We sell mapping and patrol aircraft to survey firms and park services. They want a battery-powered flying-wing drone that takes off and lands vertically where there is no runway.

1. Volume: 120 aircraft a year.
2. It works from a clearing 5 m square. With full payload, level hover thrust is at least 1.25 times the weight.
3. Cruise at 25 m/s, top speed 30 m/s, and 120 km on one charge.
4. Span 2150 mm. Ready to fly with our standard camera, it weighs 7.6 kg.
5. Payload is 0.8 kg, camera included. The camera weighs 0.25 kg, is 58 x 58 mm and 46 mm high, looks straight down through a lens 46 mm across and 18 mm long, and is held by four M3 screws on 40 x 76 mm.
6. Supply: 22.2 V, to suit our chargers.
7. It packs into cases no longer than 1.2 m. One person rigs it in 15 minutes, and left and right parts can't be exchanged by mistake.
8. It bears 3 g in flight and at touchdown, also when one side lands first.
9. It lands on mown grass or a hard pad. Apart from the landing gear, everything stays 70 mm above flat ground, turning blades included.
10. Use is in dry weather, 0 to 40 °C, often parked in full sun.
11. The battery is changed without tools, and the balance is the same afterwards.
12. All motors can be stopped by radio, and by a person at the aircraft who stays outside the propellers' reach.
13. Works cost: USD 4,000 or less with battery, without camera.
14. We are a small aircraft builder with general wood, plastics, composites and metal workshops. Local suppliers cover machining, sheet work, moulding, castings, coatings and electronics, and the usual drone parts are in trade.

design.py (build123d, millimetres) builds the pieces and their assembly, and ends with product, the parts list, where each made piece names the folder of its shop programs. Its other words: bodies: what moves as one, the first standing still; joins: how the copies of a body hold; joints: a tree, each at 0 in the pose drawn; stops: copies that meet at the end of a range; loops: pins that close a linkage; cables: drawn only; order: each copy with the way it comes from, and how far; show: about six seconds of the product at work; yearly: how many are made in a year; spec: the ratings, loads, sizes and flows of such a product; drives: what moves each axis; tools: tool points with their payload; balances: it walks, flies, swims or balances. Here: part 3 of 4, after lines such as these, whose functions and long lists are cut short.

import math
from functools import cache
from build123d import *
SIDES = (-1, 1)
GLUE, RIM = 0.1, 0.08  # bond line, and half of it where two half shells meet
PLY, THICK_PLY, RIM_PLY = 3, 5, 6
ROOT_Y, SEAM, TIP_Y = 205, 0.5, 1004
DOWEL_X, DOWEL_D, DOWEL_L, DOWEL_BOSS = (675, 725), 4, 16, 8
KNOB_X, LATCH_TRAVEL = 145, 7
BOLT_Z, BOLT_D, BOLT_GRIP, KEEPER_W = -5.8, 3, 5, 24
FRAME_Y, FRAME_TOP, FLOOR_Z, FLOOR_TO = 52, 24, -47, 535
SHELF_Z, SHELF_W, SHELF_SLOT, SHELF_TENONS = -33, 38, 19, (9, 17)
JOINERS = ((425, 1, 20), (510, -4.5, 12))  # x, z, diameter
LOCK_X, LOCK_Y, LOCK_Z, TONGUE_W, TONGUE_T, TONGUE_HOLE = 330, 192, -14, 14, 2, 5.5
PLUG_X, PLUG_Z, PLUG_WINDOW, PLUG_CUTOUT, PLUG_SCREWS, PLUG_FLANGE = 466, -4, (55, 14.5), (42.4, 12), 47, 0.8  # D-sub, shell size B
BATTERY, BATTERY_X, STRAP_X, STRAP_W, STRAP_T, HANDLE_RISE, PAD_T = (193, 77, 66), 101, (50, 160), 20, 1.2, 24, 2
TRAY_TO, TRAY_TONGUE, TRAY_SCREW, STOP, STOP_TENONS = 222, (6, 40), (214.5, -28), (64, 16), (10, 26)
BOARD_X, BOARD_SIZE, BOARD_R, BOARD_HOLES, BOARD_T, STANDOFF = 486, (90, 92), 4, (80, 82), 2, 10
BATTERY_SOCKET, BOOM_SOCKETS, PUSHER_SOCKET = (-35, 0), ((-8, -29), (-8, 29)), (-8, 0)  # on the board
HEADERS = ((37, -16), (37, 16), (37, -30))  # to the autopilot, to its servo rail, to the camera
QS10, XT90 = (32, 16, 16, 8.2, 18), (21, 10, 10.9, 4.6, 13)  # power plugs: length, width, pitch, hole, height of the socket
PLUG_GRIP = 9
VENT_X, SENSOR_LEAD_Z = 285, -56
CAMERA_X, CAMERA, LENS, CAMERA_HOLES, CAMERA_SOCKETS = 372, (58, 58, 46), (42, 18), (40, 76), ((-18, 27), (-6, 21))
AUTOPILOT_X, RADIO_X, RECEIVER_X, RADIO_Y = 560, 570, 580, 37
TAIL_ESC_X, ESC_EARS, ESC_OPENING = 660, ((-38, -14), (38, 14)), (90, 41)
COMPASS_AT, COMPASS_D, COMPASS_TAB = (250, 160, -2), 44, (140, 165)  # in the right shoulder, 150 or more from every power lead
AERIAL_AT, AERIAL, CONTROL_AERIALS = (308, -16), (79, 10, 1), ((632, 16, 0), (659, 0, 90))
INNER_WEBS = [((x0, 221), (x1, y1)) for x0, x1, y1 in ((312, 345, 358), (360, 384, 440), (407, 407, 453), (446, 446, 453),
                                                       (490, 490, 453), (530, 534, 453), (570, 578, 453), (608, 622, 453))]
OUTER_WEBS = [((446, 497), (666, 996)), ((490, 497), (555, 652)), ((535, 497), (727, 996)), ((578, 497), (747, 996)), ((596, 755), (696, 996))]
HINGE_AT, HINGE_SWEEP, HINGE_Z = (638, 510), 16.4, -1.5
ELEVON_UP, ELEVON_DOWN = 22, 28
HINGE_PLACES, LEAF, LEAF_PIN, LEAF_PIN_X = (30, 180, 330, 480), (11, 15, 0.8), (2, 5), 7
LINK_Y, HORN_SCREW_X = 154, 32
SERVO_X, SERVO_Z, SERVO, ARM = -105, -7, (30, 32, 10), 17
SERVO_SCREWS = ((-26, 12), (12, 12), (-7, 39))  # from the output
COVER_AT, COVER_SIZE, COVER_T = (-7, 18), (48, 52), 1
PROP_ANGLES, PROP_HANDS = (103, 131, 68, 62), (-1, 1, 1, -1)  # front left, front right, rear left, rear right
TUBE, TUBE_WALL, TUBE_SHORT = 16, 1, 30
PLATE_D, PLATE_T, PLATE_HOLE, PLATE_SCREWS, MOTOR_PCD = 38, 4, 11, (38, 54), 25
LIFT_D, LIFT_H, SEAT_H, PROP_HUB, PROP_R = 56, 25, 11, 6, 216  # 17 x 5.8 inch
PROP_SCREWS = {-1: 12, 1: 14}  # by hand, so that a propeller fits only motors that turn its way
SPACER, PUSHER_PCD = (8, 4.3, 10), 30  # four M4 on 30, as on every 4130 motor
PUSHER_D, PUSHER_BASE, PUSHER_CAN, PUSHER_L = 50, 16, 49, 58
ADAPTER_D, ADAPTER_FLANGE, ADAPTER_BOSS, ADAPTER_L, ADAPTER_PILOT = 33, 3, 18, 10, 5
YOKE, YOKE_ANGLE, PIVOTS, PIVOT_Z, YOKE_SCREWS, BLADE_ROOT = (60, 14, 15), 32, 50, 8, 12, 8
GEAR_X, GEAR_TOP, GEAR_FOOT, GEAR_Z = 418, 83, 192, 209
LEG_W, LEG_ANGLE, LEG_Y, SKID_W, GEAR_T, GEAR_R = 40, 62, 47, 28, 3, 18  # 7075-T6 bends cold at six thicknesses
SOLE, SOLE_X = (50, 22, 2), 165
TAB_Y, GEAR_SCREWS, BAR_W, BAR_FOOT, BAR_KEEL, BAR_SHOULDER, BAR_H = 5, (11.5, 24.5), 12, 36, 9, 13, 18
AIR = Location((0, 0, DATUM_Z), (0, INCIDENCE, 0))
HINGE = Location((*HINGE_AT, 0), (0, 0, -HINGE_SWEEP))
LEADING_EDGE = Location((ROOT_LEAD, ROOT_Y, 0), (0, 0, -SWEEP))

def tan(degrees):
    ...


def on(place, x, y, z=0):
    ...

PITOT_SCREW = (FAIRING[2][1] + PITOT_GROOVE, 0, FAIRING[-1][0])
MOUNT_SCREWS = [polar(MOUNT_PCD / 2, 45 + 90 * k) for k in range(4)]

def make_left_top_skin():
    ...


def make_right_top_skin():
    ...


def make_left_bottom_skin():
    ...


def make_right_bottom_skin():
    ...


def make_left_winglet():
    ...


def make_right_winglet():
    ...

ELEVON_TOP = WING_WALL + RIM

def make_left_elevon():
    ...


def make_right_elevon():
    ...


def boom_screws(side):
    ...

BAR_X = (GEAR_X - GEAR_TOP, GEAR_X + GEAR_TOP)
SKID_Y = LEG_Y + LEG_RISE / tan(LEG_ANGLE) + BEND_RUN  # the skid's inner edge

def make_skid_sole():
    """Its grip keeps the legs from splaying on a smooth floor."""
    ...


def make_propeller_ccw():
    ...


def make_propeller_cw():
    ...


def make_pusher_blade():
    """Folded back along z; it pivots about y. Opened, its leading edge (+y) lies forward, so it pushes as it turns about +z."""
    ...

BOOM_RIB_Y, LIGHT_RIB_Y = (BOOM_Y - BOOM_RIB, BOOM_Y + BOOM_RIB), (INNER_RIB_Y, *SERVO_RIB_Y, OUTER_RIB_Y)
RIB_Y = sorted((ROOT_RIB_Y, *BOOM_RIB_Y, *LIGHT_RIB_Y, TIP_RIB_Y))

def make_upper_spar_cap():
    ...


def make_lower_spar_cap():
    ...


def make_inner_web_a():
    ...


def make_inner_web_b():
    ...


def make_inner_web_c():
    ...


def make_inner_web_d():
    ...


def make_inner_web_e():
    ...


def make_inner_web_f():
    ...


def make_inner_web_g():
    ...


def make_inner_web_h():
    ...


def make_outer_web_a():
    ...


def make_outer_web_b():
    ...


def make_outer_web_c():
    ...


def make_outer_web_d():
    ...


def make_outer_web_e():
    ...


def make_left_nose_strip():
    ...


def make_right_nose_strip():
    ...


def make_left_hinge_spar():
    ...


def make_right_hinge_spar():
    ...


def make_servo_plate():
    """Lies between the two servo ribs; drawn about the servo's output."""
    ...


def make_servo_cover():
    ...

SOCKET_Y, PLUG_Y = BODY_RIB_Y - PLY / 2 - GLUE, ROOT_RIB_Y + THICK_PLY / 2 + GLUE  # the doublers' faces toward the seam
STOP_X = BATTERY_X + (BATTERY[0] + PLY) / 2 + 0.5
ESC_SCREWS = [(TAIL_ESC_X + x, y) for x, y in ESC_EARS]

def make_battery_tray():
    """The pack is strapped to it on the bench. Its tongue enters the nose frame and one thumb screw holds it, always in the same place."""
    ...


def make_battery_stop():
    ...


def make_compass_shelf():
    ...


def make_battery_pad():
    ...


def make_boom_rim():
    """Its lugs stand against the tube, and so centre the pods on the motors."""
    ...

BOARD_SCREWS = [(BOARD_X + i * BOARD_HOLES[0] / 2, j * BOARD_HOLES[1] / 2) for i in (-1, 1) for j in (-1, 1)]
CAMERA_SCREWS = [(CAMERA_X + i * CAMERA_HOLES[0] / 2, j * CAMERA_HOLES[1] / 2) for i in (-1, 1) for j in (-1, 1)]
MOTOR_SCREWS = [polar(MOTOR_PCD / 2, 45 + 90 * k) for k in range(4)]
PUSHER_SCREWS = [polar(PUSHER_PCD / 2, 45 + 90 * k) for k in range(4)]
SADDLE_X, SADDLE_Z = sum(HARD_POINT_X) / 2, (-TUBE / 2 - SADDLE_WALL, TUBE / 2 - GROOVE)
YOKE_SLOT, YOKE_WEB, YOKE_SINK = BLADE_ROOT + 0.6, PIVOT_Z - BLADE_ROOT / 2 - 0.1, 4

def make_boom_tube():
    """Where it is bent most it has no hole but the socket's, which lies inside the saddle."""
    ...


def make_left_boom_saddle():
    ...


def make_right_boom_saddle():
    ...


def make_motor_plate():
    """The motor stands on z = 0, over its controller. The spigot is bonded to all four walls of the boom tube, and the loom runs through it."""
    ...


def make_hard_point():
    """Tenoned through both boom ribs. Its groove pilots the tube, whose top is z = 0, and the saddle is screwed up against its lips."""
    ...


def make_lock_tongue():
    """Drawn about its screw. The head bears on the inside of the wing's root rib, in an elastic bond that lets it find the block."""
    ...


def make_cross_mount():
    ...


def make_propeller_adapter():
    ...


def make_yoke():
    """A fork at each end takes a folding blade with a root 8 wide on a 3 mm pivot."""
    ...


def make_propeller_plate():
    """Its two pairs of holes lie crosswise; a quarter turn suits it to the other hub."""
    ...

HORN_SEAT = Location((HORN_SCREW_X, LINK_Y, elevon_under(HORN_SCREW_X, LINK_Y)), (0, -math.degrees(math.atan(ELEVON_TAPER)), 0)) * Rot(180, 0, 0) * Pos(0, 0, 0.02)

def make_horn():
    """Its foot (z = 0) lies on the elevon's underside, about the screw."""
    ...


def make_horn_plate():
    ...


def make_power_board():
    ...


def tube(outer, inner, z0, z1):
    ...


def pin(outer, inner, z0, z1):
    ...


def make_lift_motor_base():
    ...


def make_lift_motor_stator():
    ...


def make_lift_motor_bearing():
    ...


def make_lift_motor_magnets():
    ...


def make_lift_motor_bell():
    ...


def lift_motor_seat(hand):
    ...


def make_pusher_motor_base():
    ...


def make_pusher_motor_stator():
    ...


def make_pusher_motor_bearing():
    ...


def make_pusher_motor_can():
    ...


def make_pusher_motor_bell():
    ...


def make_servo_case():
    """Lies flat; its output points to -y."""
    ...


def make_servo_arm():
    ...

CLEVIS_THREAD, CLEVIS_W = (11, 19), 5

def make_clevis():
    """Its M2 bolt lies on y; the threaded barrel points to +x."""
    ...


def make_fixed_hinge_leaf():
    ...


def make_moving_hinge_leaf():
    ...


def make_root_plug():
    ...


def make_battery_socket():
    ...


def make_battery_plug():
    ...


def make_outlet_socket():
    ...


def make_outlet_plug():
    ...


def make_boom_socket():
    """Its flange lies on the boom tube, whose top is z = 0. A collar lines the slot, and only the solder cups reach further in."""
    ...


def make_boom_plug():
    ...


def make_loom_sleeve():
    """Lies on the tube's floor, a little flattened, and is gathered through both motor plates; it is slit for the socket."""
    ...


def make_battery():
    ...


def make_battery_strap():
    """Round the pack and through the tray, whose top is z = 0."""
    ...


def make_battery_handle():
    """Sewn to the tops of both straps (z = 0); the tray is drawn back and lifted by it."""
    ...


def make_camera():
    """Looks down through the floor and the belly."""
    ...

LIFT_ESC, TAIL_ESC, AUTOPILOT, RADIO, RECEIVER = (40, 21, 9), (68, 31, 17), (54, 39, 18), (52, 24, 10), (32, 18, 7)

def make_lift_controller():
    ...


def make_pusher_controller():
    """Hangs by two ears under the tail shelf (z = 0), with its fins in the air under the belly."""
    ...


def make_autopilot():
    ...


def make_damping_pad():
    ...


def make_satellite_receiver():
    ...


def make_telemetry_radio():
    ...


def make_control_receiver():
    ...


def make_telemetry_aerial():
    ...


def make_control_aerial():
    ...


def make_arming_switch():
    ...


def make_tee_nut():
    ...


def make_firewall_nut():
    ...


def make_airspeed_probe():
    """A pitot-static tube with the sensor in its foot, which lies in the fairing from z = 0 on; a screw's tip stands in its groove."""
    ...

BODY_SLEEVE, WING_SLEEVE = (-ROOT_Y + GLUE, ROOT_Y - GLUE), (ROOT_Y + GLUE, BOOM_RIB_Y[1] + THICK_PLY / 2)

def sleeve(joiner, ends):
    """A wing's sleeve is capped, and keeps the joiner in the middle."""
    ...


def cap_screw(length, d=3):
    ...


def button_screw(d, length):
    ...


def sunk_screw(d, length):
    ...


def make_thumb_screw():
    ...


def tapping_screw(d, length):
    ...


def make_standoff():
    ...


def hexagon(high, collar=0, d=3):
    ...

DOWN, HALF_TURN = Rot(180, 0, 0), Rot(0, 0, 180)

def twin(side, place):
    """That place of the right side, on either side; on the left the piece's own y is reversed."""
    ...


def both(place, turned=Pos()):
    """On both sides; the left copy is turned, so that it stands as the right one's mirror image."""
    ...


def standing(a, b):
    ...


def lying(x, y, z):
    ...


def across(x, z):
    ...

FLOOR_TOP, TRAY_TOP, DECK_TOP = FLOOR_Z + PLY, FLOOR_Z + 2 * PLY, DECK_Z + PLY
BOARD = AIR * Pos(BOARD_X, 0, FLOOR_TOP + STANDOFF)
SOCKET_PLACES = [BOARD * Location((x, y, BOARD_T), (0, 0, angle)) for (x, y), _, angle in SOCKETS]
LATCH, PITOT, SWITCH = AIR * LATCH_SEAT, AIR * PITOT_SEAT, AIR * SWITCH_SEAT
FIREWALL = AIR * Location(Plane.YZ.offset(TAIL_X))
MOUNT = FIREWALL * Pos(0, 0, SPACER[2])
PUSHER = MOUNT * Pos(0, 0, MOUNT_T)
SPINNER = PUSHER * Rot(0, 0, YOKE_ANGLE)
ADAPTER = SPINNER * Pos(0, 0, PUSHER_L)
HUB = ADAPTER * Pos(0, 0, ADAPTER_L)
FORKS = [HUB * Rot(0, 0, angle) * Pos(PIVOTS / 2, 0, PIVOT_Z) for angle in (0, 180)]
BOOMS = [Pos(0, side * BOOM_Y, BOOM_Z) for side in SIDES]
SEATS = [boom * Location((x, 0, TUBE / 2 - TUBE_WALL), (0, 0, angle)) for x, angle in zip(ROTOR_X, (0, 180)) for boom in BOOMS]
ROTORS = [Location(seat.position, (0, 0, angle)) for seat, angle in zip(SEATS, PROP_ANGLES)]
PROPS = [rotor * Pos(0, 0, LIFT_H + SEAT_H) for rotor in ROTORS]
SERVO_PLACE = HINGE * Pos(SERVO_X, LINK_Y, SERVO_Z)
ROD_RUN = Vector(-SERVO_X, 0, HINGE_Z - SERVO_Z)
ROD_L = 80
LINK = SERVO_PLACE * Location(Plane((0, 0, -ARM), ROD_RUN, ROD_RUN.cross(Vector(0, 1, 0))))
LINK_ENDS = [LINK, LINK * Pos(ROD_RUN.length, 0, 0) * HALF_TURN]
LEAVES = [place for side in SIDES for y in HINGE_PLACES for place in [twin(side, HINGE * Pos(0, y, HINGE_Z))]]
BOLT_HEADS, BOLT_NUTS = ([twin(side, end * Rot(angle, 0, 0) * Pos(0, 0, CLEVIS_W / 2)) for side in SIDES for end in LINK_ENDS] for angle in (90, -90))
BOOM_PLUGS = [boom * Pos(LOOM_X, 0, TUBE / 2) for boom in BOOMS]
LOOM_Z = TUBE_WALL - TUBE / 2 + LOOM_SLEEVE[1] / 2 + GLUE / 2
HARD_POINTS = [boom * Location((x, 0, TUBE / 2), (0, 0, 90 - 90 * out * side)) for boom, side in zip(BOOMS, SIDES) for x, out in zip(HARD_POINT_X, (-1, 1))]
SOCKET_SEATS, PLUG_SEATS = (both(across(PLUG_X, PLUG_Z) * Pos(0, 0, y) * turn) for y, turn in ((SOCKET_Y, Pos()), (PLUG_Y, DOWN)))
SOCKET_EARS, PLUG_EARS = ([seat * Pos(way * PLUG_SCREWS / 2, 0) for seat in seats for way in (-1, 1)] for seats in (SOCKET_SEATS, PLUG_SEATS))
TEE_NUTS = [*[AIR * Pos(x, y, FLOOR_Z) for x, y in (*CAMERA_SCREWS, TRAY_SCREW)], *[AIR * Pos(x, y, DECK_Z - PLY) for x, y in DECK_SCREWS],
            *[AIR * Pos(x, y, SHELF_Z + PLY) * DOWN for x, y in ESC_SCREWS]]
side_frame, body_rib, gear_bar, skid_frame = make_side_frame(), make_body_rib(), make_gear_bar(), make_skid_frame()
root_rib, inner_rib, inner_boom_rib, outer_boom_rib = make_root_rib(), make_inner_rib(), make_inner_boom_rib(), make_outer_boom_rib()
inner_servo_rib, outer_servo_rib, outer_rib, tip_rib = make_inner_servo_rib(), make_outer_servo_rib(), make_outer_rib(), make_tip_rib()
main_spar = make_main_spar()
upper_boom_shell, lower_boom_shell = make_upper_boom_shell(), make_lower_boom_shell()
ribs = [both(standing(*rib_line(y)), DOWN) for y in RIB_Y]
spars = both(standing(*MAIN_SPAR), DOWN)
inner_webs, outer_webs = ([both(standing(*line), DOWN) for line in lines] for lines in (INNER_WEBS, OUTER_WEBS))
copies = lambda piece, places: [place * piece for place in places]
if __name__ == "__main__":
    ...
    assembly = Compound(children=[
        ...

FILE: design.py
        *copies(gear_bar, [Pos(x, 0, GEAR_Z) for x in BAR_X]),  # Gear bar
        *copies(skid_frame, [Pos(GEAR_X, -SKID_Y, SOLE[2]), Pos(GEAR_X, SKID_Y, SOLE[2]) * HALF_TURN]),  # Skid frame
        *copies(make_skid_sole(), [Pos(GEAR_X + way * SOLE_X, side * (SKID_Y + SKID_W / 2), 0) for side in SIDES for way in (-1, 1)]),  # Skid sole
        *copies(button_screw(4, 12), [Pos(x, side * y, GEAR_Z - GEAR_T) * DOWN for side in SIDES for x in BAR_X for y in GEAR_SCREWS]),  # Gear screw
        lying(0, 0, FLOOR_TOP) * make_battery_tray(),  # Battery tray-1
        AIR * standing((STOP_X, 0, TRAY_TOP), (STOP_X, 1, TRAY_TOP)) * make_battery_stop(),  # Battery stop-1
        AIR * Pos(*TRAY_SCREW, TRAY_TOP) * make_thumb_screw(),  # Thumb screw-1
        AIR * Pos(BATTERY_X, 0, TRAY_TOP + PAD_T / 2) * make_battery_pad(),  # Battery pad-1
        AIR * Pos(BATTERY_X, 0, TRAY_TOP + PAD_T) * make_battery(),  # Battery-1
        *copies(make_battery_strap(), [AIR * Pos(x, 0, TRAY_TOP) for x in STRAP_X]),  # Battery strap
        AIR * Pos(0, 0, TRAY_TOP + PAD_T + BATTERY[2] + STRAP_T) * make_battery_handle(),  # Battery handle-1
        AIR * Pos(CAMERA_X, 0, FLOOR_TOP) * make_camera(),  # Camera-1
        *copies(button_screw(3, 6), [AIR * Pos(x, y, FLOOR_TOP + 2) for x, y in CAMERA_SCREWS]),  # Camera screw
        *copies(make_tee_nut(), TEE_NUTS),  # Tee nut
        *copies(make_standoff(), [AIR * Pos(x, y, FLOOR_TOP) for x, y in BOARD_SCREWS]),  # Standoff
        *copies(button_screw(3, 6), [AIR * Pos(x, y, FLOOR_Z) * DOWN for x, y in BOARD_SCREWS]),  # Standoff screw
        BOARD * make_power_board(),  # Power board-1
        *copies(button_screw(3, 6), [BOARD * Pos(x - BOARD_X, y, BOARD_T) for x, y in BOARD_SCREWS]),  # Board screw
        SOCKET_PLACES[0] * make_battery_socket(),  # Battery socket-1
        SOCKET_PLACES[0] * make_battery_plug(),  # Battery plug-1
        *copies(make_outlet_socket(), SOCKET_PLACES[1:]),  # Outlet socket
        *copies(make_outlet_plug(), SOCKET_PLACES[1:]),  # Outlet plug
        AIR * Pos(AUTOPILOT_X, 0, DECK_TOP + PAD_T / 2) * make_damping_pad(),  # Damping pad-1
        AIR * Pos(AUTOPILOT_X, 0, DECK_TOP + PAD_T) * make_autopilot(),  # Autopilot-1
        lying(0, 0, COMPASS_AT[2]) * make_compass_shelf(),  # Compass shelf-1
        AIR * Pos(COMPASS_AT) * Pos(0, 0, PLY) * make_satellite_receiver(),  # Satellite receiver-1
        AIR * Pos(RADIO_X, -RADIO_Y, DECK_TOP) * make_telemetry_radio(),  # Telemetry radio-1
        AIR * Pos(RECEIVER_X, RADIO_Y, DECK_TOP) * make_control_receiver(),  # Control receiver-1
        AIR * Location(Plane((AERIAL_AT[0], -FRAME_Y - PLY / 2, AERIAL_AT[1]), (0, 0, 1), (0, -1, 0))) * make_telemetry_aerial(),  # Telemetry aerial-1
        *copies(make_control_aerial(), [AIR * Location((x, y, DECK_TOP), (0, 0, angle)) for x, y, angle in CONTROL_AERIALS]),  # Control aerial
        SWITCH * make_arming_switch(),  # Arming switch-1
        PITOT * make_airspeed_probe(),  # Airspeed probe-1
        AIR * Pos(PITOT_SCREW) * DOWN * tapping_screw(2.2, 13),  # Probe screw-1

        AIR * Pos(TAIL_ESC_X, 0, SHELF_Z) * make_pusher_controller(),  # Pusher controller-1
        *copies(button_screw(3, 6), [AIR * Pos(x, y, SHELF_Z - 2) * DOWN for x, y in ESC_SCREWS]),  # Controller screw
        *copies(make_firewall_nut(), [FIREWALL * Pos(x, y, -RIM_PLY) for x, y in MOUNT_SCREWS]),  # Firewall nut
        *copies(tube(*SPACER[:2], 0, SPACER[2]), [FIREWALL * Pos(x, y) for x, y in MOUNT_SCREWS]),  # Mount spacer
        MOUNT * make_cross_mount(),  # Cross mount-1
        *copies(button_screw(4, 20), [PUSHER * Pos(x, y) for x, y in MOUNT_SCREWS]),  # Mount screw
        *copies(sunk_screw(4, 10), [MOUNT * Pos(x, y, 0.1) * DOWN for x, y in PUSHER_SCREWS]),  # Pusher screw
        PUSHER * make_pusher_motor_base(),  # Pusher base-1
        PUSHER * make_pusher_motor_stator(),  # Pusher stator-1
        *copies(make_pusher_motor_bearing(), [PUSHER * Pos(0, 0, z) for z in (1, PUSHER_CAN - 7)]),  # Pusher bearing
        SPINNER * make_pusher_motor_can(),  # Pusher can-1
        SPINNER * make_pusher_motor_bell(),  # Pusher bell-1
        ADAPTER * make_propeller_adapter(),  # Propeller adapter-1
        *copies(cap_screw(8), [ADAPTER * Pos(x, y, ADAPTER_FLANGE) for x, y in MOTOR_SCREWS]),  # Adapter screw
        HUB * make_yoke(),  # Yoke-1
        *copies(cap_screw(20), [HUB * Pos(way * YOKE_SCREWS / 2, 0, YOKE[2] - YOKE_SINK) for way in (-1, 1)]),  # Yoke screw
        *copies(make_pusher_blade(), [fork * Pos(0, -0.28, 0) for fork in FORKS]),  # Pusher blade
        *copies(tube(7, 3.2, 0, 0.5), [fork * Rot(-90, 0, 0) * Pos(0, 0, YOKE_SLOT / 2 - 0.54) for fork in FORKS]),  # Blade washer
        *copies(button_screw(3, 20), [fork * Rot(-90, 0, 0) * Pos(0, 0, YOKE[1] / 2) for fork in FORKS]),  # Pivot screw
        *copies(hexagon(2.4, 4), [fork * Rot(90, 0, 0) * Pos(0, 0, YOKE[1] / 2) for fork in FORKS]),  # Pivot nut
        AIR * make_left_bottom_skin(),  # Left bottom skin-1
        AIR * make_right_bottom_skin(),  # Right bottom skin-1
        AIR * make_left_top_skin(),  # Left top skin-1
        AIR * make_right_top_skin(),  # Right top skin-1
        AIR * make_left_winglet(),  # Left winglet-1
        AIR * make_right_winglet(),  # Right winglet-1
        *copies(root_rib, ribs[0]),  # Root rib
        *copies(inner_rib, ribs[1]),  # Inner rib
        *copies(inner_boom_rib, ribs[2]),  # Inner boom rib
        *copies(outer_boom_rib, ribs[3]),  # Outer boom rib
        *copies(inner_servo_rib, ribs[4]),  # Inner servo rib
        *copies(outer_servo_rib, ribs[5]),  # Outer servo rib
        *copies(outer_rib, ribs[6]),  # Outer rib
        *copies(tip_rib, ribs[7]),  # Tip rib
        *copies(main_spar, spars),  # Main spar
        *copies(make_upper_spar_cap(), spars),  # Upper spar cap
        *copies(make_lower_spar_cap(), spars),  # Lower spar cap
        *copies(make_inner_web_a(), inner_webs[0]),  # Inner web A
        *copies(make_inner_web_b(), inner_webs[1]),  # Inner web B
        *copies(make_inner_web_c(), inner_webs[2]),  # Inner web C
        *copies(make_inner_web_d(), inner_webs[3]),  # Inner web D
        *copies(make_inner_web_e(), inner_webs[4]),  # Inner web E
        *copies(make_inner_web_f(), inner_webs[5]),  # Inner web F
        *copies(make_inner_web_g(), inner_webs[6]),  # Inner web G
        *copies(make_inner_web_h(), inner_webs[7]),  # Inner web H
        *copies(make_outer_web_a(), outer_webs[0]),  # Outer web A
        *copies(make_outer_web_b(), outer_webs[1]),  # Outer web B
        *copies(make_outer_web_c(), outer_webs[2]),  # Outer web C
        *copies(make_outer_web_d(), outer_webs[3]),  # Outer web D
        *copies(make_outer_web_e(), outer_webs[4]),  # Outer web E
        twin(-1, LEADING_EDGE) * make_left_nose_strip(),  # Left nose strip-1
        twin(1, LEADING_EDGE) * make_right_nose_strip(),  # Right nose strip-1
        twin(-1, HINGE) * make_left_hinge_spar(),  # Left hinge spar-1
        twin(1, HINGE) * make_right_hinge_spar(),  # Right hinge spar-1
        *copies(sleeve(0, WING_SLEEVE), both(across(*JOINERS[0][:2]))),  # Main wing sleeve
        *copies(sleeve(1, WING_SLEEVE), both(across(*JOINERS[1][:2]))),  # Rear wing sleeve
        *copies(make_lock_tongue(), both(Pos(LOCK_X, LOCK_Y, LOCK_Z + TONGUE_T / 2), DOWN)),  # Lock tongue
        *copies(make_root_plug(), [seat * Pos(0, 0, PLUG_FLANGE) for seat in PLUG_SEATS]),  # Root plug
        *copies(button_screw(2.5, 4), [ear * Pos(0, 0, PLUG_FLANGE) for ear in PLUG_EARS]),  # Plug screw
        *copies(make_hard_point(), HARD_POINTS),  # Hard point
        *copies(pin(DOWEL_D, 0, -5, DOWEL_L - 3), [twin(side, across(x, 0) * Pos(0, 0, TIP_Y)) for side in SIDES for x in DOWEL_X]),  # Winglet dowel
        *copies(make_servo_plate(), both(SERVO_PLACE * Pos(0, 0, (SERVO[2] + THICK_PLY) / 2), DOWN)),  # Servo plate
        *copies(make_servo_case(), both(SERVO_PLACE, DOWN)),  # Servo case
        *copies(make_servo_arm(), both(SERVO_PLACE, HALF_TURN)),  # Servo arm
        *copies(make_servo_cover(), both(SERVO_PLACE * Pos(0, 0, -(SERVO[2] + COVER_T) / 2), DOWN)),  # Servo cover
        *copies(tapping_screw(2.2, 16), [twin(side, SERVO_PLACE * Pos(x, y, -SERVO[2] / 2 - COVER_T) * DOWN) for side in SIDES for x, y in SERVO_SCREWS]),  # Servo screw
        twin(-1, HINGE) * make_left_elevon(),  # Left elevon-1
        twin(1, HINGE) * make_right_elevon(),  # Right elevon-1
        *copies(make_fixed_hinge_leaf(), LEAVES),  # Fixed leaf
        *copies(make_moving_hinge_leaf(), LEAVES),  # Moving leaf
        *copies(tube(LEAF_PIN[0], 0, -LEAF_PIN[1], 0), [leaf * Pos(way * LEAF_PIN_X, 0, -HINGE_Z - GLUE) for way in (-1, 1) for leaf in LEAVES]),  # Leaf pin
        *copies(make_horn(), both(HINGE * HORN_SEAT)),  # Horn
        *copies(make_horn_plate(), both(HINGE * Location((HORN_SCREW_X, LINK_Y, ELEVON_TOP + 0.5), (0, 0, 45)))),  # Horn plate
        *copies(tapping_screw(2.2, 13), both(HINGE * Pos(HORN_SCREW_X, LINK_Y, ELEVON_TOP + 1))),  # Horn screw
        *copies(tube(3, 0, -ROD_L, 0), both(LINK * Pos((ROD_RUN.length + ROD_L) / 2, 0, 0) * Rot(0, 90, 0))),  # Pushrod
        *copies(hexagon(2.4), [twin(side, end * Pos(CLEVIS_THREAD[1], 0, 0) * Rot(0, 90, 0)) for side in SIDES for end in LINK_ENDS]),  # Pushrod nut
        *copies(make_clevis(), [twin(side, end) for side in SIDES for end in LINK_ENDS]),  # Clevis
        *copies(cap_screw(8, 2), BOLT_HEADS),  # Clevis bolt
        *copies(hexagon(1.6, 2.2, 2), BOLT_NUTS),  # Clevis nut
        *copies(upper_boom_shell, BOOMS),  # Upper boom shell
        *copies(lower_boom_shell, BOOMS),  # Lower boom shell
        *copies(make_boom_tube(), BOOMS),  # Boom tube
        *copies(make_boom_rim(), BOOMS),  # Boom rim
        BOOMS[0] * make_left_boom_saddle(),  # Left boom saddle-1
        BOOMS[1] * make_right_boom_saddle(),  # Right boom saddle-1
        *copies(make_loom_sleeve(), [boom * Pos(0, 0, LOOM_Z) for boom in BOOMS]),  # Loom sleeve
        *copies(make_boom_socket(), BOOM_PLUGS),  # Boom socket
        *copies(make_boom_plug(), BOOM_PLUGS),  # Boom plug
        *copies(button_screw(4, 25), [boom * Pos(x, y, SADDLE_Z[0]) * DOWN for boom, side in zip(BOOMS, SIDES) for x, y in boom_screws(side)]),  # Boom screw
        *copies(make_motor_plate(), SEATS),  # Motor plate
        *copies(button_screw(3, 5), [seat * Pos(x, 0, TUBE_WALL) for seat in SEATS for x in PLATE_SCREWS]),  # Plate screw
        *copies(sunk_screw(3, 8), [seat * Pos(x, y, 0.1 - PLATE_T) * DOWN for seat in SEATS for x, y in MOTOR_SCREWS]),  # Motor screw
        *copies(make_lift_controller(), [seat * Pos(0, 0, -PLATE_T - LIFT_ESC[2]) for seat in SEATS]),  # Lift controller
        *copies(make_lift_motor_base(), SEATS),  # Lift base
        *copies(make_lift_motor_stator(), SEATS),  # Lift stator
        *copies(make_lift_motor_bearing(), [seat * Pos(0, 0, z) for seat in SEATS for z in (1, LIFT_H - 9)]),  # Lift bearing
        *copies(make_lift_motor_magnets(), ROTORS),  # Lift magnets
        *copies(make_lift_motor_bell(), ROTORS),  # Lift bell
        *copies(lift_motor_seat(-1), (ROTORS[0], ROTORS[3])),  # Lift seat CW
        *copies(lift_motor_seat(1), (ROTORS[1], ROTORS[2])),  # Lift seat CCW
        *copies(make_propeller_cw(), (PROPS[0], PROPS[3])),  # Propeller CW
        *copies(make_propeller_ccw(), (PROPS[1], PROPS[2])),  # Propeller CCW
        *copies(make_propeller_plate(), [prop * Location((0, 0, PROP_HUB + 1), (0, 0, 45 + 45 * hand)) for prop, hand in zip(PROPS, PROP_HANDS)]),  # Propeller plate
        *copies(cap_screw(16), [prop * Pos(way * PROP_SCREWS[hand] / 2, 0, PROP_HUB + 2) for prop, hand in zip(PROPS, PROP_HANDS) for way in (-1, 1)]),  # Propeller screw
    ])


# ---------------------------------------------------------------- the product

def xyz(vector):
    return [round(v, 4) for v in vector]


def point(place, x=0, y=0, z=0):
    return xyz(on(place, x, y, z))


def way(place, x, y, z):
    return xyz((on(place, x, y, z) - place.position).normalized())


def named(piece, *numbers):
    return [f"{piece}-{n}" for n in numbers]


def share(piece, k, count):
    """The k-th set of count copies."""
    return named(piece, *range(count * (k - 1) + 1, count * k + 1))


def made(material, finish, *names):
    return {name: {"folder": name.lower().replace(" ", "_"), "material": material, "finish": finish} for name in names}


def bought(name, material, finish, grams, **more):
    return {"bought": name, "material": material, "finish": finish, "grams": grams, **more}


def tapped(places, z0, z1, d=3, male=False):
    return [{"male": male, "d": d, "pitch": {3: 0.5, 4: 0.7}[d], "from": [x, y, z0], "to": [x, y, z1]} for x, y in places]


def put(copies, direction=None, travel=60, **more):
    return {"put": [copies] if isinstance(copies, str) else copies, **({"from": direction, "travel": travel} if direction else {}), **more}


def group(name, steps_aside, direction, travel, **more):
    return [{"group": name, "steps": steps_aside}, put("@" + name, direction, travel, **more)]


def moves(*legs):
    return [xyz(Vector(direction) * run) for direction, run in legs]


def glued(piece, *others):
    return [[piece, other, "glue"] for other in others]


PAINT, BRIGHT = "#97b2cc paint", "aluminium"
LIFT_MOTOR = "brushless outrunner motor 5010, 360 KV, 22.2 V, 35 A, propeller seat M3 on 12 mm (clockwise) or 14 mm (anticlockwise)"
PUSHER_MOTOR = "brushless outrunner motor 4130, 400 KV, 22.2 V, 60 A"
WING_SERVO = "wing servo 10 mm, metal gears, 6 V, 1.2 A, 0.7 N m"
RIBS = ("Root rib", "Inner rib", "Inner boom rib", "Outer boom rib", "Inner servo rib", "Outer servo rib", "Outer rib", "Tip rib")
LIGHT_RIBS, BOOM_RIBS = [RIBS[RIB_Y.index(y)] for y in LIGHT_RIB_Y], [RIBS[RIB_Y.index(y)] for y in BOOM_RIB_Y]
WEBS = {f"{bay} web {letter}": line for bay, lines in (("Inner", INNER_WEBS), ("Outer", OUTER_WEBS)) for letter, line in zip("ABCDEFGH", lines)}
BOWS = ["Front hatch bow-1", "Front hatch bow-2", "Rear hatch bow-1"]
HANDS = ((1, -1, "Left"), (2, 1, "Right"))
ROTOR_NAMES = ("front left rotor", "front right rotor", "rear left rotor", "rear right rotor")
PROP_NAMES = ("Propeller CW-1", "Propeller CCW-1", "Propeller CCW-2", "Propeller CW-2")
SEAT_NAMES = [name.replace("Propeller", "Lift seat") for name in PROP_NAMES]
UP, UNDER, AFT, FORE, ABOVE, BELOW = way(AIR, 0, 0, 1), way(AIR, 0, 0, -1), way(AIR, 1, 0, 0), way(AIR, -1, 0, 0), [0, 0, 1], [0, 0, -1]

pieces = {
    **made("ASA", PAINT, "Upper shell", "Lower shell", "Hatch", "Hatch ledge", "Tail cap", "Upper boom shell", "Lower boom shell", "Servo cover",
           *[f"{hand} {part}" for *_, hand in HANDS for part in ("top skin", "bottom skin", "winglet")]),
    **made("ASA", "#2d2b2e paint", "Nose fairing"),
    **made("ASA", "white plastic", "Hatch tongue", "Latch keeper", "Horn", "Horn plate"),
    **made("cedar", PAINT, "Left elevon", "Right elevon"),
    **made("cedar", "cedar", "Left nose strip", "Right nose strip"),
    **made("spruce", "spruce", "Left hinge spar", "Right hinge spar"),
    **made("plywood", "plywood", *RIBS, "Main spar", "Servo plate", "Side frame", "Body rib", "Nose frame", "Front frame", "Main frame", "Tail frame", "Firewall", "Floor", "Deck",
           "Deck rail", "Tail shelf", "Compass shelf", "Battery tray", "Battery stop", "Nose rim", "Cheek rim", "Boom rim", "Hatch spine", "Front hatch bow", "Rear hatch bow"),
    **made("foam", "white foam", *WEBS),
    **made("rubber", "black rubber", "Skid sole"),
    **made("foam", "black foam", "Battery pad", "Damping pad"),
    **made("aluminium 7075-T6", "#4b5661 paint", "Skid frame"),
    **made("aluminium 6063-T6", BRIGHT, "Boom tube"),
    **made("aluminium 6061-T6", BRIGHT, "Motor plate", "Hard point", "Left boom saddle", "Right boom saddle", "Gear bar", "Root doubler", "Lock tongue", "Lock block",
           "Propeller adapter", "Yoke", "Propeller plate"),
    **made("aluminium 6061-T6", "#1f74cf anodised", "Cross mount"),
    **made("FR4", "green plastic", "Power board"),
    "Lift base": bought(LIFT_MOTOR, "aluminium", "black anodised", 20, threads=tapped(MOTOR_SCREWS, 0, 4.5)),
    "Lift stator": bought(LIFT_MOTOR, "copper on silicon steel", "copper", 78),
    "Lift bearing": bought(LIFT_MOTOR, "steel", "steel", 1.5),
    "Lift magnets": bought(LIFT_MOTOR, "steel", "black paint", 33),
    "Lift bell": bought(LIFT_MOTOR, "aluminium", BRIGHT, 16),
    **{f"Lift seat {turn}": bought(LIFT_MOTOR, "aluminium", "black anodised", 6, threads=tapped([(-PROP_SCREWS[hand] / 2, 0), (PROP_SCREWS[hand] / 2, 0)], LIFT_H + SEAT_H, LIFT_H))
       for turn, hand in (("CW", -1), ("CCW", 1))},
    "Propeller CW": bought("carbon propeller 17 x 5.8, clockwise, hub drilled for M3 on 12 mm", "carbon fibre", "#66656b plastic", 27),
    "Propeller CCW": bought("carbon propeller 17 x 5.8, anticlockwise, hub drilled for M3 on 14 mm", "carbon fibre", "#66656b plastic", 27),
    "Pusher base": bought(PUSHER_MOTOR, "aluminium", "#1f74cf anodised", 45, threads=tapped(PUSHER_SCREWS, 0, 6, 4)),
    "Pusher stator": bought(PUSHER_MOTOR, "copper on silicon steel", "copper", 160),
    "Pusher bearing": bought(PUSHER_MOTOR, "steel", "steel", 3),
    "Pusher can": bought(PUSHER_MOTOR, "steel", "white paint", 85),
    "Pusher bell": bought(PUSHER_MOTOR, "aluminium", "#1f74cf anodised", 44, threads=tapped(MOTOR_SCREWS, PUSHER_L, PUSHER_CAN)),
    "Pusher blade": bought("folding propeller blade 14 x 10, root 8, pivot 3", "carbon fibre", "#303034 plastic", 9),
    "Pivot screw": bought("blade bolt M3 x 20, class 12.9, plain shank 13.5", "alloy steel", "zinc steel", 1.2, threads=tapped([(0, 0)], -13.5, -20, male=True)),
    "Lift controller": bought("brushless speed controller 40 A, 25.2 V", "aluminium", "black anodised", 18),
    "Pusher controller": bought("brushless speed controller 80 A, 25.2 V, with heat sink", "aluminium", "black anodised", 68),
    "Servo case": bought(WING_SERVO, "aluminium", "red anodised", 26),
    "Servo arm": bought(WING_SERVO, "aluminium", "black anodised", 2),
    "Fixed leaf": bought("pinned model hinge 22 x 15", "PA6", "white plastic", 0.3),
    "Moving leaf": bought("pinned model hinge 22 x 15", "PA6", "white plastic", 0.2),
    "Clevis": bought("clevis M3, for an M2 bolt", "stainless steel", "steel", 2, threads=[{"male": False, "d": 3, "pitch": 0.5, "from": [CLEVIS_THREAD[1], 0, 0], "to": [CLEVIS_THREAD[0] - 2, 0, 0]}]),
    "Latch case": bought("hatch latch, spring loaded", "aluminium", BRIGHT, 3),
    "Latch bolt": bought("hatch latch, spring loaded", "stainless steel", "steel", 1.5),
    "Main joiner": bought("carbon tube 20 x 17 x 988", "carbon fibre", "black plastic", 132),
    "Rear joiner": bought("carbon tube 12 x 10 x 988", "carbon fibre", "black plastic", 53),
    "Main body sleeve": bought("glass fibre guide tube 22 x 20.2 x 410", "glass fibre", "#c9c58f plastic", 44),
    "Rear body sleeve": bought("glass fibre guide tube 14 x 12.2 x 410", "glass fibre", "#c9c58f plastic", 27),
    "Main wing sleeve": bought("glass fibre guide tube 22 x 20.2 x 290, capped", "glass fibre", "#c9c58f plastic", 32),
    "Rear wing sleeve": bought("glass fibre guide tube 14 x 12.2 x 290, capped", "glass fibre", "#c9c58f plastic", 20),
    **{name: bought("carbon strip 3 x 2 x 883", "carbon fibre", "black plastic", 8) for name in ("Upper spar cap", "Lower spar cap")},
    "Leaf pin": bought("carbon rod 2 x 5", "carbon fibre", "black plastic", 0.03),
    "Winglet dowel": bought("carbon rod 4 x 18", "carbon fibre", "black plastic", 0.4),
    "Root socket": bought("D-sub 9W4 socket, 4 x 40 A, float mount", "steel", "zinc steel", 14),
    "Float bush": bought("D-sub 9W4 socket, 4 x 40 A, float mount", "steel", "zinc steel", 0.1),
    "Root plug": bought("D-sub 9W4 plug, 4 x 40 A", "steel", "zinc steel", 13),
    "Boom socket": bought("XT90 panel connector pair with signal pins, 90 A", "PA6", "yellow plastic", 9),
    "Boom plug": bought("XT90 panel connector pair with signal pins, 90 A", "PA6", "yellow plastic", 8),
    "Battery socket": bought("anti-spark connector pair with 10 mm contacts, 200 A", "PA6", "black plastic", 22),
    "Battery plug": bought("anti-spark connector pair with 10 mm contacts, 200 A", "PA6", "black plastic", 24),
    "Outlet socket": bought("XT90 connector pair, 90 A", "PA6", "yellow plastic", 7),
    "Outlet plug": bought("XT90 connector pair, 90 A", "PA6", "yellow plastic", 7),
    "Loom sleeve": bought("silicone-coated glass braid sleeving 11 x 816", "glass fibre", "black fabric", 15),
    "Battery": bought("semi-solid lithium battery 6S, 22.2 V, 22 Ah, 10 C, with protection and thermistor", "lithium polymer", "#30343c plastic", 1990),
    "Battery strap": bought("hook-and-loop strap 20 x 350", "fabric", "red fabric", 6),
    "Battery handle": bought("polyester webbing 20 x 150", "fabric", "red fabric", 3),
    "Camera": bought("mapping camera 24 MP with trigger input and exposure output, 5 V, 3 W", "aluminium", "black anodised", 250),
    "Landing radar": bought("radar altimeter 24 GHz, 5 V, 1 W", "ABS", "black plastic", 12),
    "Autopilot": bought("autopilot with gyros, accelerometers and barometer, 5 V, 2 W", "aluminium", "#3a3d42 plastic", 40),
    "Satellite receiver": bought("GNSS receiver with compass, 5 V, 0.5 W", "ABS", "black plastic", 30),
    "Telemetry radio": bought("telemetry radio 915 MHz, 5 V, 1 W", "aluminium", "black anodised", 22),
    "Control receiver": bought("radio control receiver 2.4 GHz, 5 V, 0.3 W", "ABS", "black plastic", 6),
    "Telemetry aerial": bought("self-adhesive dipole aerial 915 MHz, with coaxial lead", "FR4", "black plastic", 3),
    "Control aerial": bought("self-adhesive dipole aerial 2.4 GHz, with coaxial lead", "FR4", "black plastic", 1),
    "Arming switch": bought("arming push button with lamp, 3.3 V", "ABS", "red plastic", 3),
    "Airspeed probe": bought("pitot-static tube with differential airspeed sensor, 5 V", "aluminium", BRIGHT, 9),
    "Tee nut": bought("tee nut M3 for 3 mm plywood", "steel", "zinc steel", 0.8, threads=tapped([(0, 0)], PLY - 0.2, -0.8)),
    "Firewall nut": bought("tee nut M4 for 6 mm plywood", "steel", "zinc steel", 1.5, threads=tapped([(0, 0)], RIM_PLY - 0.2, -0.8, 4)),
    "Mount spacer": bought("aluminium round spacer M4 x 10, plain, outside 8", "aluminium", BRIGHT, 0.97),
    "Thumb screw": bought("knurled thumb screw M3 x 8, with collar, head 12 x 7.5, locking patch", "stainless steel 303", "stainless steel", 3.6, threads=tapped([(0, 0)], 0, -8, male=True)),
    "Blade washer": bought("wave spring washer 3.2 x 7, 0.9 free, 15 N at 0.5", "stainless spring steel", "steel", 0.05),
    "Standoff": bought("hexagon standoff M3 x 10, female-female, 5.5 across flats, brass", "brass", "brass", 1.76, threads=tapped([(0, 0)], 0, 5) + tapped([(0, 0)], STANDOFF, 5)),
    **{name: {"bought": size} for name, size in {
        "Lock screw": "ISO7380 M4x10", "Gear screw": "ISO7380 M4x12", "Boom screw": "ISO7380 M4x25", "Controller screw": "ISO7380 M3x6",
        "Standoff screw": "ISO7380 M3x6", "Board screw": "ISO7380 M3x6", "Plate screw": "ISO7380 M3x5", "Socket screw": "ISO7380 M2.5x4",
        "Pusher screw": "ISO10642 M4x10", "Motor screw": "ISO10642 M3x8", "Plug screw": "ISO7380 M2.5x4", "Yoke screw": "ISO4762 M3x20",
        "Camera screw": "ISO7380 M3x6", "Deck screw": "ISO7380 M3x8", "Servo screw": "TAPPING 2.2x16", "Horn screw": "TAPPING 2.2x13", "Probe screw": "TAPPING 2.2x13",
        "Pivot nut": "ISO10511 M3", "Pushrod": "ROD M3x80", "Pushrod nut": "ISO4032 M3",
        "Clevis bolt": "ISO4762 M2x8", "Clevis nut": "ISO10511 M2"}.items()},
    "Mount screw": {"bought": "ISO7380 M4x20", "finish": "zinc steel"},
    "Adapter screw": {"bought": "ISO4762 M3x8", "finish": "zinc steel"},
    "Propeller screw": {"bought": "ISO4762 M3x16", "finish": "blackened steel"},
}

bodies = {"airframe": ["Lower shell-1"], "latch": ["Latch bolt-1"],
          "pusher": ["Pusher can-1", "Pusher bell-1", "Propeller adapter-1", "Yoke-1", *share("Adapter screw", 1, 4),
                     *[copy for piece in ("Yoke screw", "Pivot screw", "Pivot nut", "Blade washer") for copy in share(piece, 1, 2)]]}
joints = [{"name": "pusher", "type": "hinge", "on": "airframe", "moves": "pusher", "at": point(PUSHER), "axis": AFT},
          {"name": "latch", "type": "slide", "on": "airframe", "moves": "latch", "at": point(LATCH, z=BOLT_Z), "axis": way(LATCH, 1, 0, 0),
           "range": [0, LATCH_TRAVEL], "holds_by": ["Latch bolt-1", "Latch case-1"]}]  # by the spring inside the case
drives = [{"joint": "pusher", "by": ["Pusher stator-1", "Pusher can-1"], "rated": 0.9, "peak": 1.35, "speed": 54000}]
stops = [{"joint": "latch", "at": at, "between": ["Latch bolt-1", "Latch case-1"]} for at in (0, LATCH_TRAVEL)]
loops = []
joins = [
    *glued("Lower shell-1", "Upper shell-1", "Nose fairing-1"), *glued("Upper shell-1", "Hatch ledge-1", "Arming switch-1"),
    *[join for rim in ("Nose rim-1", *share("Cheek rim", 1, 2), "Firewall-1") for join in glued(rim, "Lower shell-1", "Upper shell-1")],
    *glued("Hatch-1", "Hatch tongue-1", "Latch case-1", "Hatch spine-1", *BOWS), *glued("Hatch spine-1", *BOWS), *glued("Hatch ledge-1", "Latch keeper-1"),
    ["Hatch-1", "Hatch ledge-1", "rests"],  # its tongue and its bolt hold it down, and it lifts off when the bolt is drawn
    *[join for frame in ("Nose frame-1", "Front frame-1", "Main frame-1", "Tail frame-1") for join in glued(frame, "Lower shell-1", "Upper shell-1", *share("Side frame", 1, 2))],
    *[join for frame in share("Side frame", 1, 2) for join in glued(frame, "Lower shell-1", "Floor-1", "Deck rail-1", "Main body sleeve-1", "Rear body sleeve-1", *share("Gear bar", 1, 2))],
    *glued("Floor-1", "Front frame-1", "Main frame-1", *share("Tee nut", 1, 5)), *glued("Deck rail-1", *named("Tee nut", 6, 7)),
    *glued("Tail shelf-1", "Tail frame-1", "Firewall-1", *named("Tee nut", 8, 9)), *glued("Firewall-1", "Tail cap-1", *share("Firewall nut", 1, 4)),
    *glued("Compass shelf-1", "Front frame-1", "Body rib-2"), *glued("Battery tray-1", "Battery pad-1", "Battery stop-1"),
    # The electronic units stick on double-sided tape, and peel off for service
    *glued("Nose fairing-1", "Landing radar-1"), *glued("Compass shelf-1", "Satellite receiver-1"), *glued("Damping pad-1", "Autopilot-1"),
    *glued("Deck-1", "Damping pad-1", "Telemetry radio-1", "Control receiver-1", *share("Control aerial", 1, 2)), *glued("Side frame-1", "Telemetry aerial-1"),
    *[[strap, held, "tie"] for strap in share("Battery strap", 1, 2) for held in ("Battery-1", "Battery tray-1")],  # drawn tight and closed by hook and loop
    *[[strap, "Battery handle-1", "sew"] for strap in share("Battery strap", 1, 2)],
    *[[socket, "Power board-1", "solder"] for socket in ("Battery socket-1", *share("Outlet socket", 1, 3))],
]

for k, (name, rotor, prop) in enumerate(zip(ROTOR_NAMES, ROTORS, PROP_NAMES), 1):
    bodies[name] = [f"Lift magnets-{k}", f"Lift bell-{k}", SEAT_NAMES[k - 1], prop, f"Propeller plate-{k}", *share("Propeller screw", k, 2)]
    joints.append({"name": name, "type": "hinge", "on": "airframe", "moves": name, "at": point(rotor), "axis": ABOVE})
    drives.append({"joint": name, "by": [f"Lift stator-{k}", f"Lift magnets-{k}"], "rated": 0.7, "peak": 0.9, "speed": 38000})
    joins += glued(f"Lift controller-{k}", f"Motor plate-{k}")  # thermal tape: it comes out through the pod's vent and bares the motor's screws

for k, fork in enumerate(FORKS, 1):
    name = f"blade {k}"
    bodies[name] = [f"Pusher blade-{k}"]
    joints.append({"name": name, "type": "hinge", "on": "pusher", "moves": name, "at": point(fork), "axis": way(fork, 0, 1, 0), "range": [0, 90],
                   "holds_by": [f"Blade washer-{k}", f"Pusher blade-{k}"]})
    stops += [{"joint": name, "at": at, "between": [f"Pusher blade-{k}", "Yoke-1"]} for at in (0, 90)]

for k, side, hand in HANDS:
    flap, servo, rod = (f"{hand.lower()} {part}" for part in ("elevon", "servo", "pushrod"))
    hinge, skins = twin(side, HINGE), (f"{hand} top skin-1", f"{hand} bottom skin-1")
    axis = way(hinge, 0, 1, 0)  # trailing edge down
    bodies[flap] = [f"{hand} elevon-1", f"Horn-{k}", f"Horn plate-{k}", f"Horn screw-{k}", *share("Moving leaf", k, 4), *share("Leaf pin", k + 2, 4)]
    bodies[servo] = [f"Servo arm-{k}"]
    bodies[rod] = [f"Pushrod-{k}", *share("Pushrod nut", k, 2), *share("Clevis", k, 2), *share("Clevis bolt", k, 2), *share("Clevis nut", k, 2)]
    joints += [{"name": servo, "type": "hinge", "on": "airframe", "moves": servo, "at": point(twin(side, SERVO_PLACE)), "axis": axis, "range": [-ELEVON_UP, ELEVON_DOWN]},
               {"name": rod, "type": "hinge", "on": servo, "moves": rod, "at": point(twin(side, LINK)), "axis": axis},
               {"name": flap, "type": "hinge", "on": "airframe", "moves": flap, "at": point(hinge, 0, side * LINK_Y, HINGE_Z), "axis": axis}]
    loops.append({"between": [rod, flap], "at": point(twin(side, LINK_ENDS[1])), "axis": axis})
    drives.append({"joint": servo, "by": [f"Servo case-{k}", f"Servo arm-{k}"], "rated": 0.25, "peak": 0.7, "speed": 430})
    own = lambda *parts: [f"{part}-{k}" for part in parts]
    joins += [
        *glued(*skins), *[join for part in (*own(*RIBS, *WEBS), f"{hand} nose strip-1", f"{hand} hinge spar-1") for join in glued(part, *skins)],
        *glued(f"Upper spar cap-{k}", skins[0], f"Main spar-{k}"), *glued(f"Lower spar cap-{k}", skins[1], f"Main spar-{k}"), *glued(f"Main spar-{k}", *own(*RIBS[:-1])),
        *[[*own(name, part), "glue"] for name, line in WEBS.items() for part, y in zip(LIGHT_RIBS, LIGHT_RIB_Y) if line[0][1] < y < line[1][1]],
        *glued(f"{hand} hinge spar-1", *own(*RIBS[3:]), *share("Fixed leaf", k, 4), *share("Leaf pin", k, 4)),
        *glued(f"{hand} elevon-1", *share("Moving leaf", k, 4), *share("Leaf pin", k + 2, 4), f"Horn-{k}"),
        *[join for guide in own("Main wing sleeve", "Rear wing sleeve") for join in glued(guide, *own(*RIBS[:4]), f"Root doubler-{k + 2}")],
        *[join for block in share("Hard point", k, 2) for join in glued(block, *own(*BOOM_RIBS))],
        *glued(*own("Servo plate", "Inner servo rib", "Outer servo rib")), *glued(*own("Root rib", "Lock tongue"), f"Root doubler-{k + 2}"),
        *glued(f"{hand} winglet-1", f"Tip rib-{k}", *share("Winglet dowel", k, 2)), *glued(f"Tip rib-{k}", *share("Winglet dowel", k, 2)),
        *glued(f"Body rib-{k}", "Upper shell-1", "Lower shell-1", "Main body sleeve-1", "Rear body sleeve-1", f"Lock block-{k}"),
        *glued(*own("Root doubler", "Body rib"), "Main frame-1", "Main body sleeve-1", "Rear body sleeve-1"),
        *glued(*own("Lower boom shell", "Boom tube", "Upper boom shell")), *glued(*own("Boom rim", "Boom tube", "Lower boom shell", "Upper boom shell")),
        *glued(*own("Boom tube", "Boom socket", "Loom sleeve", "Motor plate"), f"Motor plate-{k + 2}", f"{hand} boom saddle-1"), *glued(f"Skid frame-{k}", *share("Skid sole", k, 2)),
    ]


def wing_steps(k, side, hand):
    outboard, inboard, hinge, link = [0, side, 0], [0, -side, 0], twin(side, HINGE), twin(side, LINK)
    own = lambda *parts: [f"{part}-{k}" for part in parts]
    frame_steps = [put(own("Inner boom rib")), put(share("Hard point", k, 2), outboard, 20), put(own("Outer boom rib"), outboard, 20), put(own("Main spar"), FORE, 20),
                   put(own("Root rib"), inboard, 20), put([f"Root doubler-{k + 2}", f"Lock tongue-{k}"], outboard, 40), put(own("Root plug"), inboard, 20),
                   put(share("Plug screw", k, 2), inboard, 20)]
    elevon_steps = [put(f"{hand} elevon-1"), put(share("Moving leaf", k, 4) + share("Fixed leaf", k, 4), way(hinge, -1, 0, 0), 20),
                    put(f"{hand} hinge spar-1", way(hinge, -1, 0, 0), 20), put(share("Leaf pin", k, 4) + share("Leaf pin", k + 2, 4), UNDER, 15)]
    rod_steps = [put(f"Pushrod-{k}"), put(f"Pushrod nut-{2 * k - 1}", way(link, -1, 0, 0), 20), put(f"Pushrod nut-{2 * k}", way(link, 1, 0, 0), 20),
                 put(f"Clevis-{2 * k - 1}", way(link, -1, 0, 0), 15), put(f"Clevis-{2 * k}", way(link, 1, 0, 0), 15)]
    return group(f"{hand} wing", [
        put(f"{hand} bottom skin-1"), put([f"{hand} nose strip-1", f"Lower spar cap-{k}"], UP), put(own(*LIGHT_RIBS, "Tip rib"), UP), *group(f"{hand} frame", frame_steps, UP, 60),
        put(own("Main wing sleeve", "Rear wing sleeve"), inboard, 300), put(own(*WEBS, "Upper spar cap", "Servo plate"), UP),
        put(share("Winglet dowel", k, 2), outboard, 20), *group(f"{hand} elevon", elevon_steps, UP, 40), put(f"{hand} top skin-1", UP),
        put(f"Horn-{k}", UNDER, 20), put(f"Horn plate-{k}", UP, 10), put(f"Horn screw-{k}", UP, 15),
        put(own("Servo case", "Servo arm"), UNDER, 30), put(f"Servo cover-{k}", UNDER, 30), put(share("Servo screw", k, 3), UNDER, 30),
        *group(f"{hand} pushrod", rod_steps, UNDER, 30),
        *[put(f"Clevis {part}-{n}", way(seats[n - 1], 0, 0, 1), 12) for n in (2 * k - 1, 2 * k) for part, seats in (("bolt", BOLT_HEADS), ("nut", BOLT_NUTS))],
        put(f"{hand} winglet-1", outboard, 30)], outboard, 310)


def boom_steps(k, hand):
    steps_aside = [put(f"Boom tube-{k}"), put(f"{hand} boom saddle-1", BELOW, 30), put(f"Loom sleeve-{k}", [-1, 0, 0], 820), put(f"Boom rim-{k}", ABOVE, 30),
                   put([f"Boom socket-{k}", f"Boom plug-{k}"], ABOVE, 20)]
    for m, outward in ((k, [-1, 0, 0]), (k + 2, [1, 0, 0])):
        motor = [f"Lift {part}-{m}" for part in ("base", "stator", "magnets", "bell")] + [SEAT_NAMES[m - 1], *share("Lift bearing", m, 2)]
        drive = [put(motor), put(f"Motor plate-{m}", BELOW, 20), put(share("Motor screw", m, 4), BELOW, 20)]
        steps_aside += [*group(ROTOR_NAMES[m - 1] + " drive", drive, outward, 50), put(share("Plate screw", m, 2), ABOVE, 30), put(f"Lift controller-{m}", BELOW, 20)]
    steps_aside += [put(f"Lower boom shell-{k}", BELOW, 40), put(f"Upper boom shell-{k}", ABOVE, 60)]
    return [*group(f"{hand} boom", steps_aside, BELOW, 80), put(share("Boom screw", k, 4), BELOW, 40)]


order = [
    put("Lower shell-1"), put(["Nose rim-1", *share("Cheek rim", 1, 2)], UP), put(share("Gear bar", 1, 2), ABOVE, 100), put(["Front frame-1", "Main frame-1"], UP, 150),
    put(share("Side frame", 1, 2), UP, 150), put("Compass shelf-1", path=moves((AFT, 8), (UP, 60))), put("Satellite receiver-1", UP),
    put("Telemetry aerial-1", path=moves(([0, -1, 0], 3), (UP, 100))),
    *group("floor", [put("Floor-1"), put(share("Standoff", 1, 4), UP, 20), put(share("Standoff screw", 1, 4) + share("Tee nut", 1, 5), UNDER, 20)], UP, 130),
    put(["Nose frame-1", "Tail frame-1"], UP, 140), *group("shelf", [put("Tail shelf-1"), put(named("Tee nut", 8, 9), UP, 10)], AFT, 140),
    *group("firewall", [put("Firewall-1"), put(share("Firewall nut", 1, 4), FORE, 15)], AFT, 30),

    *group("power board", [put("Power board-1"), put(["Battery socket-1", "Battery plug-1", *share("Outlet socket", 1, 3), *share("Outlet plug", 1, 3)], UP, 30)], UP, 120),
    put(share("Board screw", 1, 4), UP, 80),
    *[step for k, side, hand in HANDS for step in group(f"{hand} body rib", [put(f"Body rib-{k}"), put([f"Lock block-{k}", f"Root doubler-{k}"], [0, -side, 0], 20)], UP, 60)],
    put(["Main body sleeve-1", "Rear body sleeve-1"], [0, 1, 0], 420),
    *group("rail", [put("Deck rail-1"), put(named("Tee nut", 6, 7), UNDER, 10)], UP, 60),
    *group("back", [put("Upper shell-1"), put("Hatch ledge-1", UNDER, 100), put("Latch keeper-1", UNDER, 20),
                    put("Arming switch-1", path=moves((way(SWITCH, 0, 0, 1), 10), (UNDER, 60)))], UP, 120),
    put("Tail cap-1", AFT, 20),
    *[put(copies, [0, side, 0], 20) for k, side, _ in HANDS for copies in ([f"Root socket-{k}", *share("Float bush", k, 2)], share("Socket screw", k, 2))],
    # Avionics, camera and battery go in through the hatch's opening.
    {"group": "avionics", "steps": [put("Deck-1"), put(["Damping pad-1", "Telemetry radio-1", "Control receiver-1", *share("Control aerial", 1, 2)], UP), put("Autopilot-1", UP)]},
    put("@avionics", path=moves((FORE, 30), (UP, 11), (FORE, 70), (UP, 100))), put(share("Deck screw", 1, 2), UP, 80),
    put("Camera-1", UP, 170), put(share("Camera screw", 1, 4), UP, 150),
    {"group": "pack", "steps": [put("Battery tray-1"), put(["Battery pad-1", "Battery stop-1"], UP, 20), put("Battery-1", UP), put(share("Battery strap", 1, 2), in_place="threaded"),
                                put("Battery handle-1", UP, 20)]},
    put("@pack", path=moves((AFT, 8), (UP, 2), (AFT, 111), (UP, 48), (AFT, 15), (UP, 150))), put("Thumb screw-1", UP, 150),
    # The hatch is fitted out first, then hooked in by its tongue and latched; here the same pieces go on singly
    put("Hatch tongue-1", path=moves((UNDER, 1), (FORE, 30), (UP, 60))), put(["Latch case-1", "Latch bolt-1"], path=moves((way(LATCH, 1, 0, 0), 15), (UP, 40))),
    *group("hatch", [put("Hatch spine-1"), put(BOWS, UP, 20), put("Hatch-1", UP, 40)], UP, 40),
    *group("fairing", [put("Nose fairing-1"), put("Landing radar-1", UP, 50)], UNDER, 50), put("Airspeed probe-1", FORE, 120), put("Probe screw-1", UNDER, 20),
    put("Skid frame-1", BELOW, 30), put("Skid frame-2", BELOW, 30), put(share("Gear screw", 1, 8) + share("Skid sole", 1, 4), BELOW, 30),
    put(share("Mount spacer", 1, 4), AFT, 20),
    *group("pusher drive", [put(["Pusher base-1", "Pusher stator-1", "Pusher can-1", "Pusher bell-1", *share("Pusher bearing", 1, 2)]),
                            put("Cross mount-1", FORE, 20), put(share("Pusher screw", 1, 4), FORE, 20)], AFT, 30),
    # The motor's leads reach out of the belly, and are plugged to the controller there before it is screwed in.
    put(share("Mount screw", 1, 4), AFT, 80), put("Pusher controller-1", UNDER, 40), put(share("Controller screw", 1, 2), UNDER, 30),
    put("Propeller adapter-1", AFT, 20), put(share("Adapter screw", 1, 4), AFT, 30),
    put("Yoke-1", AFT, 20), put(share("Yoke screw", 1, 2), AFT, 30), put(share("Blade washer", 1, 2), AFT, 20), put(share("Pusher blade", 1, 2), AFT, 20),
    *[put(f"{piece}-{k}", way(fork, 0, out, 0), 25) for k, fork in enumerate(FORKS, 1) for piece, out in (("Pivot screw", 1), ("Pivot nut", -1))],
    put(["Main joiner-1", "Rear joiner-1"], [0, 1, 0], 720),
    *[step for k, side, hand in HANDS for step in (*wing_steps(k, side, hand), put(f"Lock screw-{k}", UNDER, 30), *boom_steps(k, hand))],
    put(list(PROP_NAMES), ABOVE, 30), put(share("Propeller plate", 1, 4), ABOVE, 20), put(share("Propeller screw", 1, 8), ABOVE, 30),
]


def cable(d, finish, *corners):
    """Straight runs from corner to corner, each corner bent to 3.2 diameters."""
    runs = [(b - a).normalized() for a, b in zip(corners, corners[1:])]
    through = [(corners[0], runs[0])]
    for corner, before, after in zip(corners[1:], runs, runs[1:]):
        tangent = 3.2 * d * tan(before.get_angle(after) / 2)
        through += [(corner - before * tangent, before), (corner + after * tangent, after)]
    through.append((corners[-1], runs[-1]))
    apart = [through[0]] + [b for a, b in zip(through, through[1:]) if (b[0] - a[0]).length > 0.5]
    return {"d": d, "finish": finish, "through": [["airframe", xyz(at), xyz(heading)] for at, heading in apart]}


def course(place, *corners, side=1):
    return [on(place, x, side * y, z) for x, y, z in corners]


# Rails
# - Battery, 22.2 V, 22 Ah, 220 A, with its own cut-out: two 6 AWG leads to the 200 A anti-spark plug, which is the main switch, then the board's shunt.
#   It gives 52 A in hover, 106 A in transition, and 196 A with all five motors at full throttle.
# - Lift, 22.2 V, 26 A a boom in hover and 70 A peak: 90 A outlet, 10 AWG pair, two of the root plug's 40 A contacts for each pole, the boom's 90 A plug,
#   and a 14 AWG pair with a signal wire, in a glass sleeve, to each 40 A controller under its 35 A motor; three phase leads from there.
# - Pusher, 22.2 V, 54 A at full throttle on a full pack (9000 rpm, 1.25 N m): 90 A outlet, 12 AWG pair to the 80 A controller, three phase leads through the firewall.
# - Servo, 6 V, 3 A, from a fused converter on the board: to the autopilot's output rail, then with the signals through each root plug to its servo.
# - Avionics, 5 V, 3 A, from a second fused converter: with the current and voltage readings to the autopilot, which feeds the satellite receiver,
#   the radio, the control receiver, the radar and the airspeed sensor. Coaxial leads run from the radio and the control receiver to their aerials.
# - Payload, 5 V, 3 A, from a third fused converter: to the camera alone. A second lead carries trigger, exposure pulse and data between it and the autopilot.
# - These three leads have unlike JST GH plugs, of 1 A a contact: eight ways for the servos, six for the avionics, two for the payload.
# - The arming button and the transmitter's kill switch stop all seven drive signals in the autopilot.
# The small in-line plugs of the servos and the motors' phase leads, and the slack at the root and boom plugs, are left out
RED, BLACK, GREY = "red rubber", "black rubber", "grey rubber"
POLES = ((-1, BLACK), (1, RED))
FLAT_LEAD = ((-1.3, BLACK), (0, RED), (1.3, GREY))  # return, supply and signals, side by side
BOARD_TOP, PILOT_TOP = FLOOR_TOP + STANDOFF + BOARD_T, DECK_TOP + PAD_T + AUTOPILOT[2] - 4
INLET_TOP, OUTLET_TOP = (BOARD_TOP + size[-1] + PLUG_GRIP for size in (QS10, XT90))
PILOT_FRONT, PILOT_BACK = AUTOPILOT_X - AUTOPILOT[0] / 2, AUTOPILOT_X + AUTOPILOT[0] / 2
ESC_FRONT, ESC_BACK, ESC_Z = TAIL_ESC_X - TAIL_ESC[0] / 2, TAIL_ESC_X + TAIL_ESC[0] / 2, SHELF_Z - 5
SOCKET_BACK, PLUG_BACK, ROOT_PINS = SOCKET_Y + PLUG_FLANGE - 6, PLUG_Y - PLUG_FLANGE + 6, 17
INLET_X, OUTLET_X, TAIL_OUTLET_X, HEADER_X = (BOARD_X + at[0] for at in (BATTERY_SOCKET, BOOM_SOCKETS[0], PUSHER_SOCKET, HEADERS[0]))
CAMERA_SUPPLY, CAMERA_TRIGGER = ([(CAMERA_X + CAMERA[0] / 2 + x, y, FLOOR_TOP + z) for x in (16, -4)] for y, z in CAMERA_SOCKETS)


def forward_lead(apart, *onward):
    """From the autopilot along the right side frame."""
    return course(AIR * Pos(-apart, 0, apart), (PILOT_FRONT + apart, 2, 30), (505, 2, 30), (490, 20, 46), (444, 45, 46), (444, 45, -17), (325, 45, -17), *onward)


UNDER_FLOOR = ((300, 10, -30), (260, 0, SENSOR_LEAD_Z), (180, 0, SENSOR_LEAD_Z))
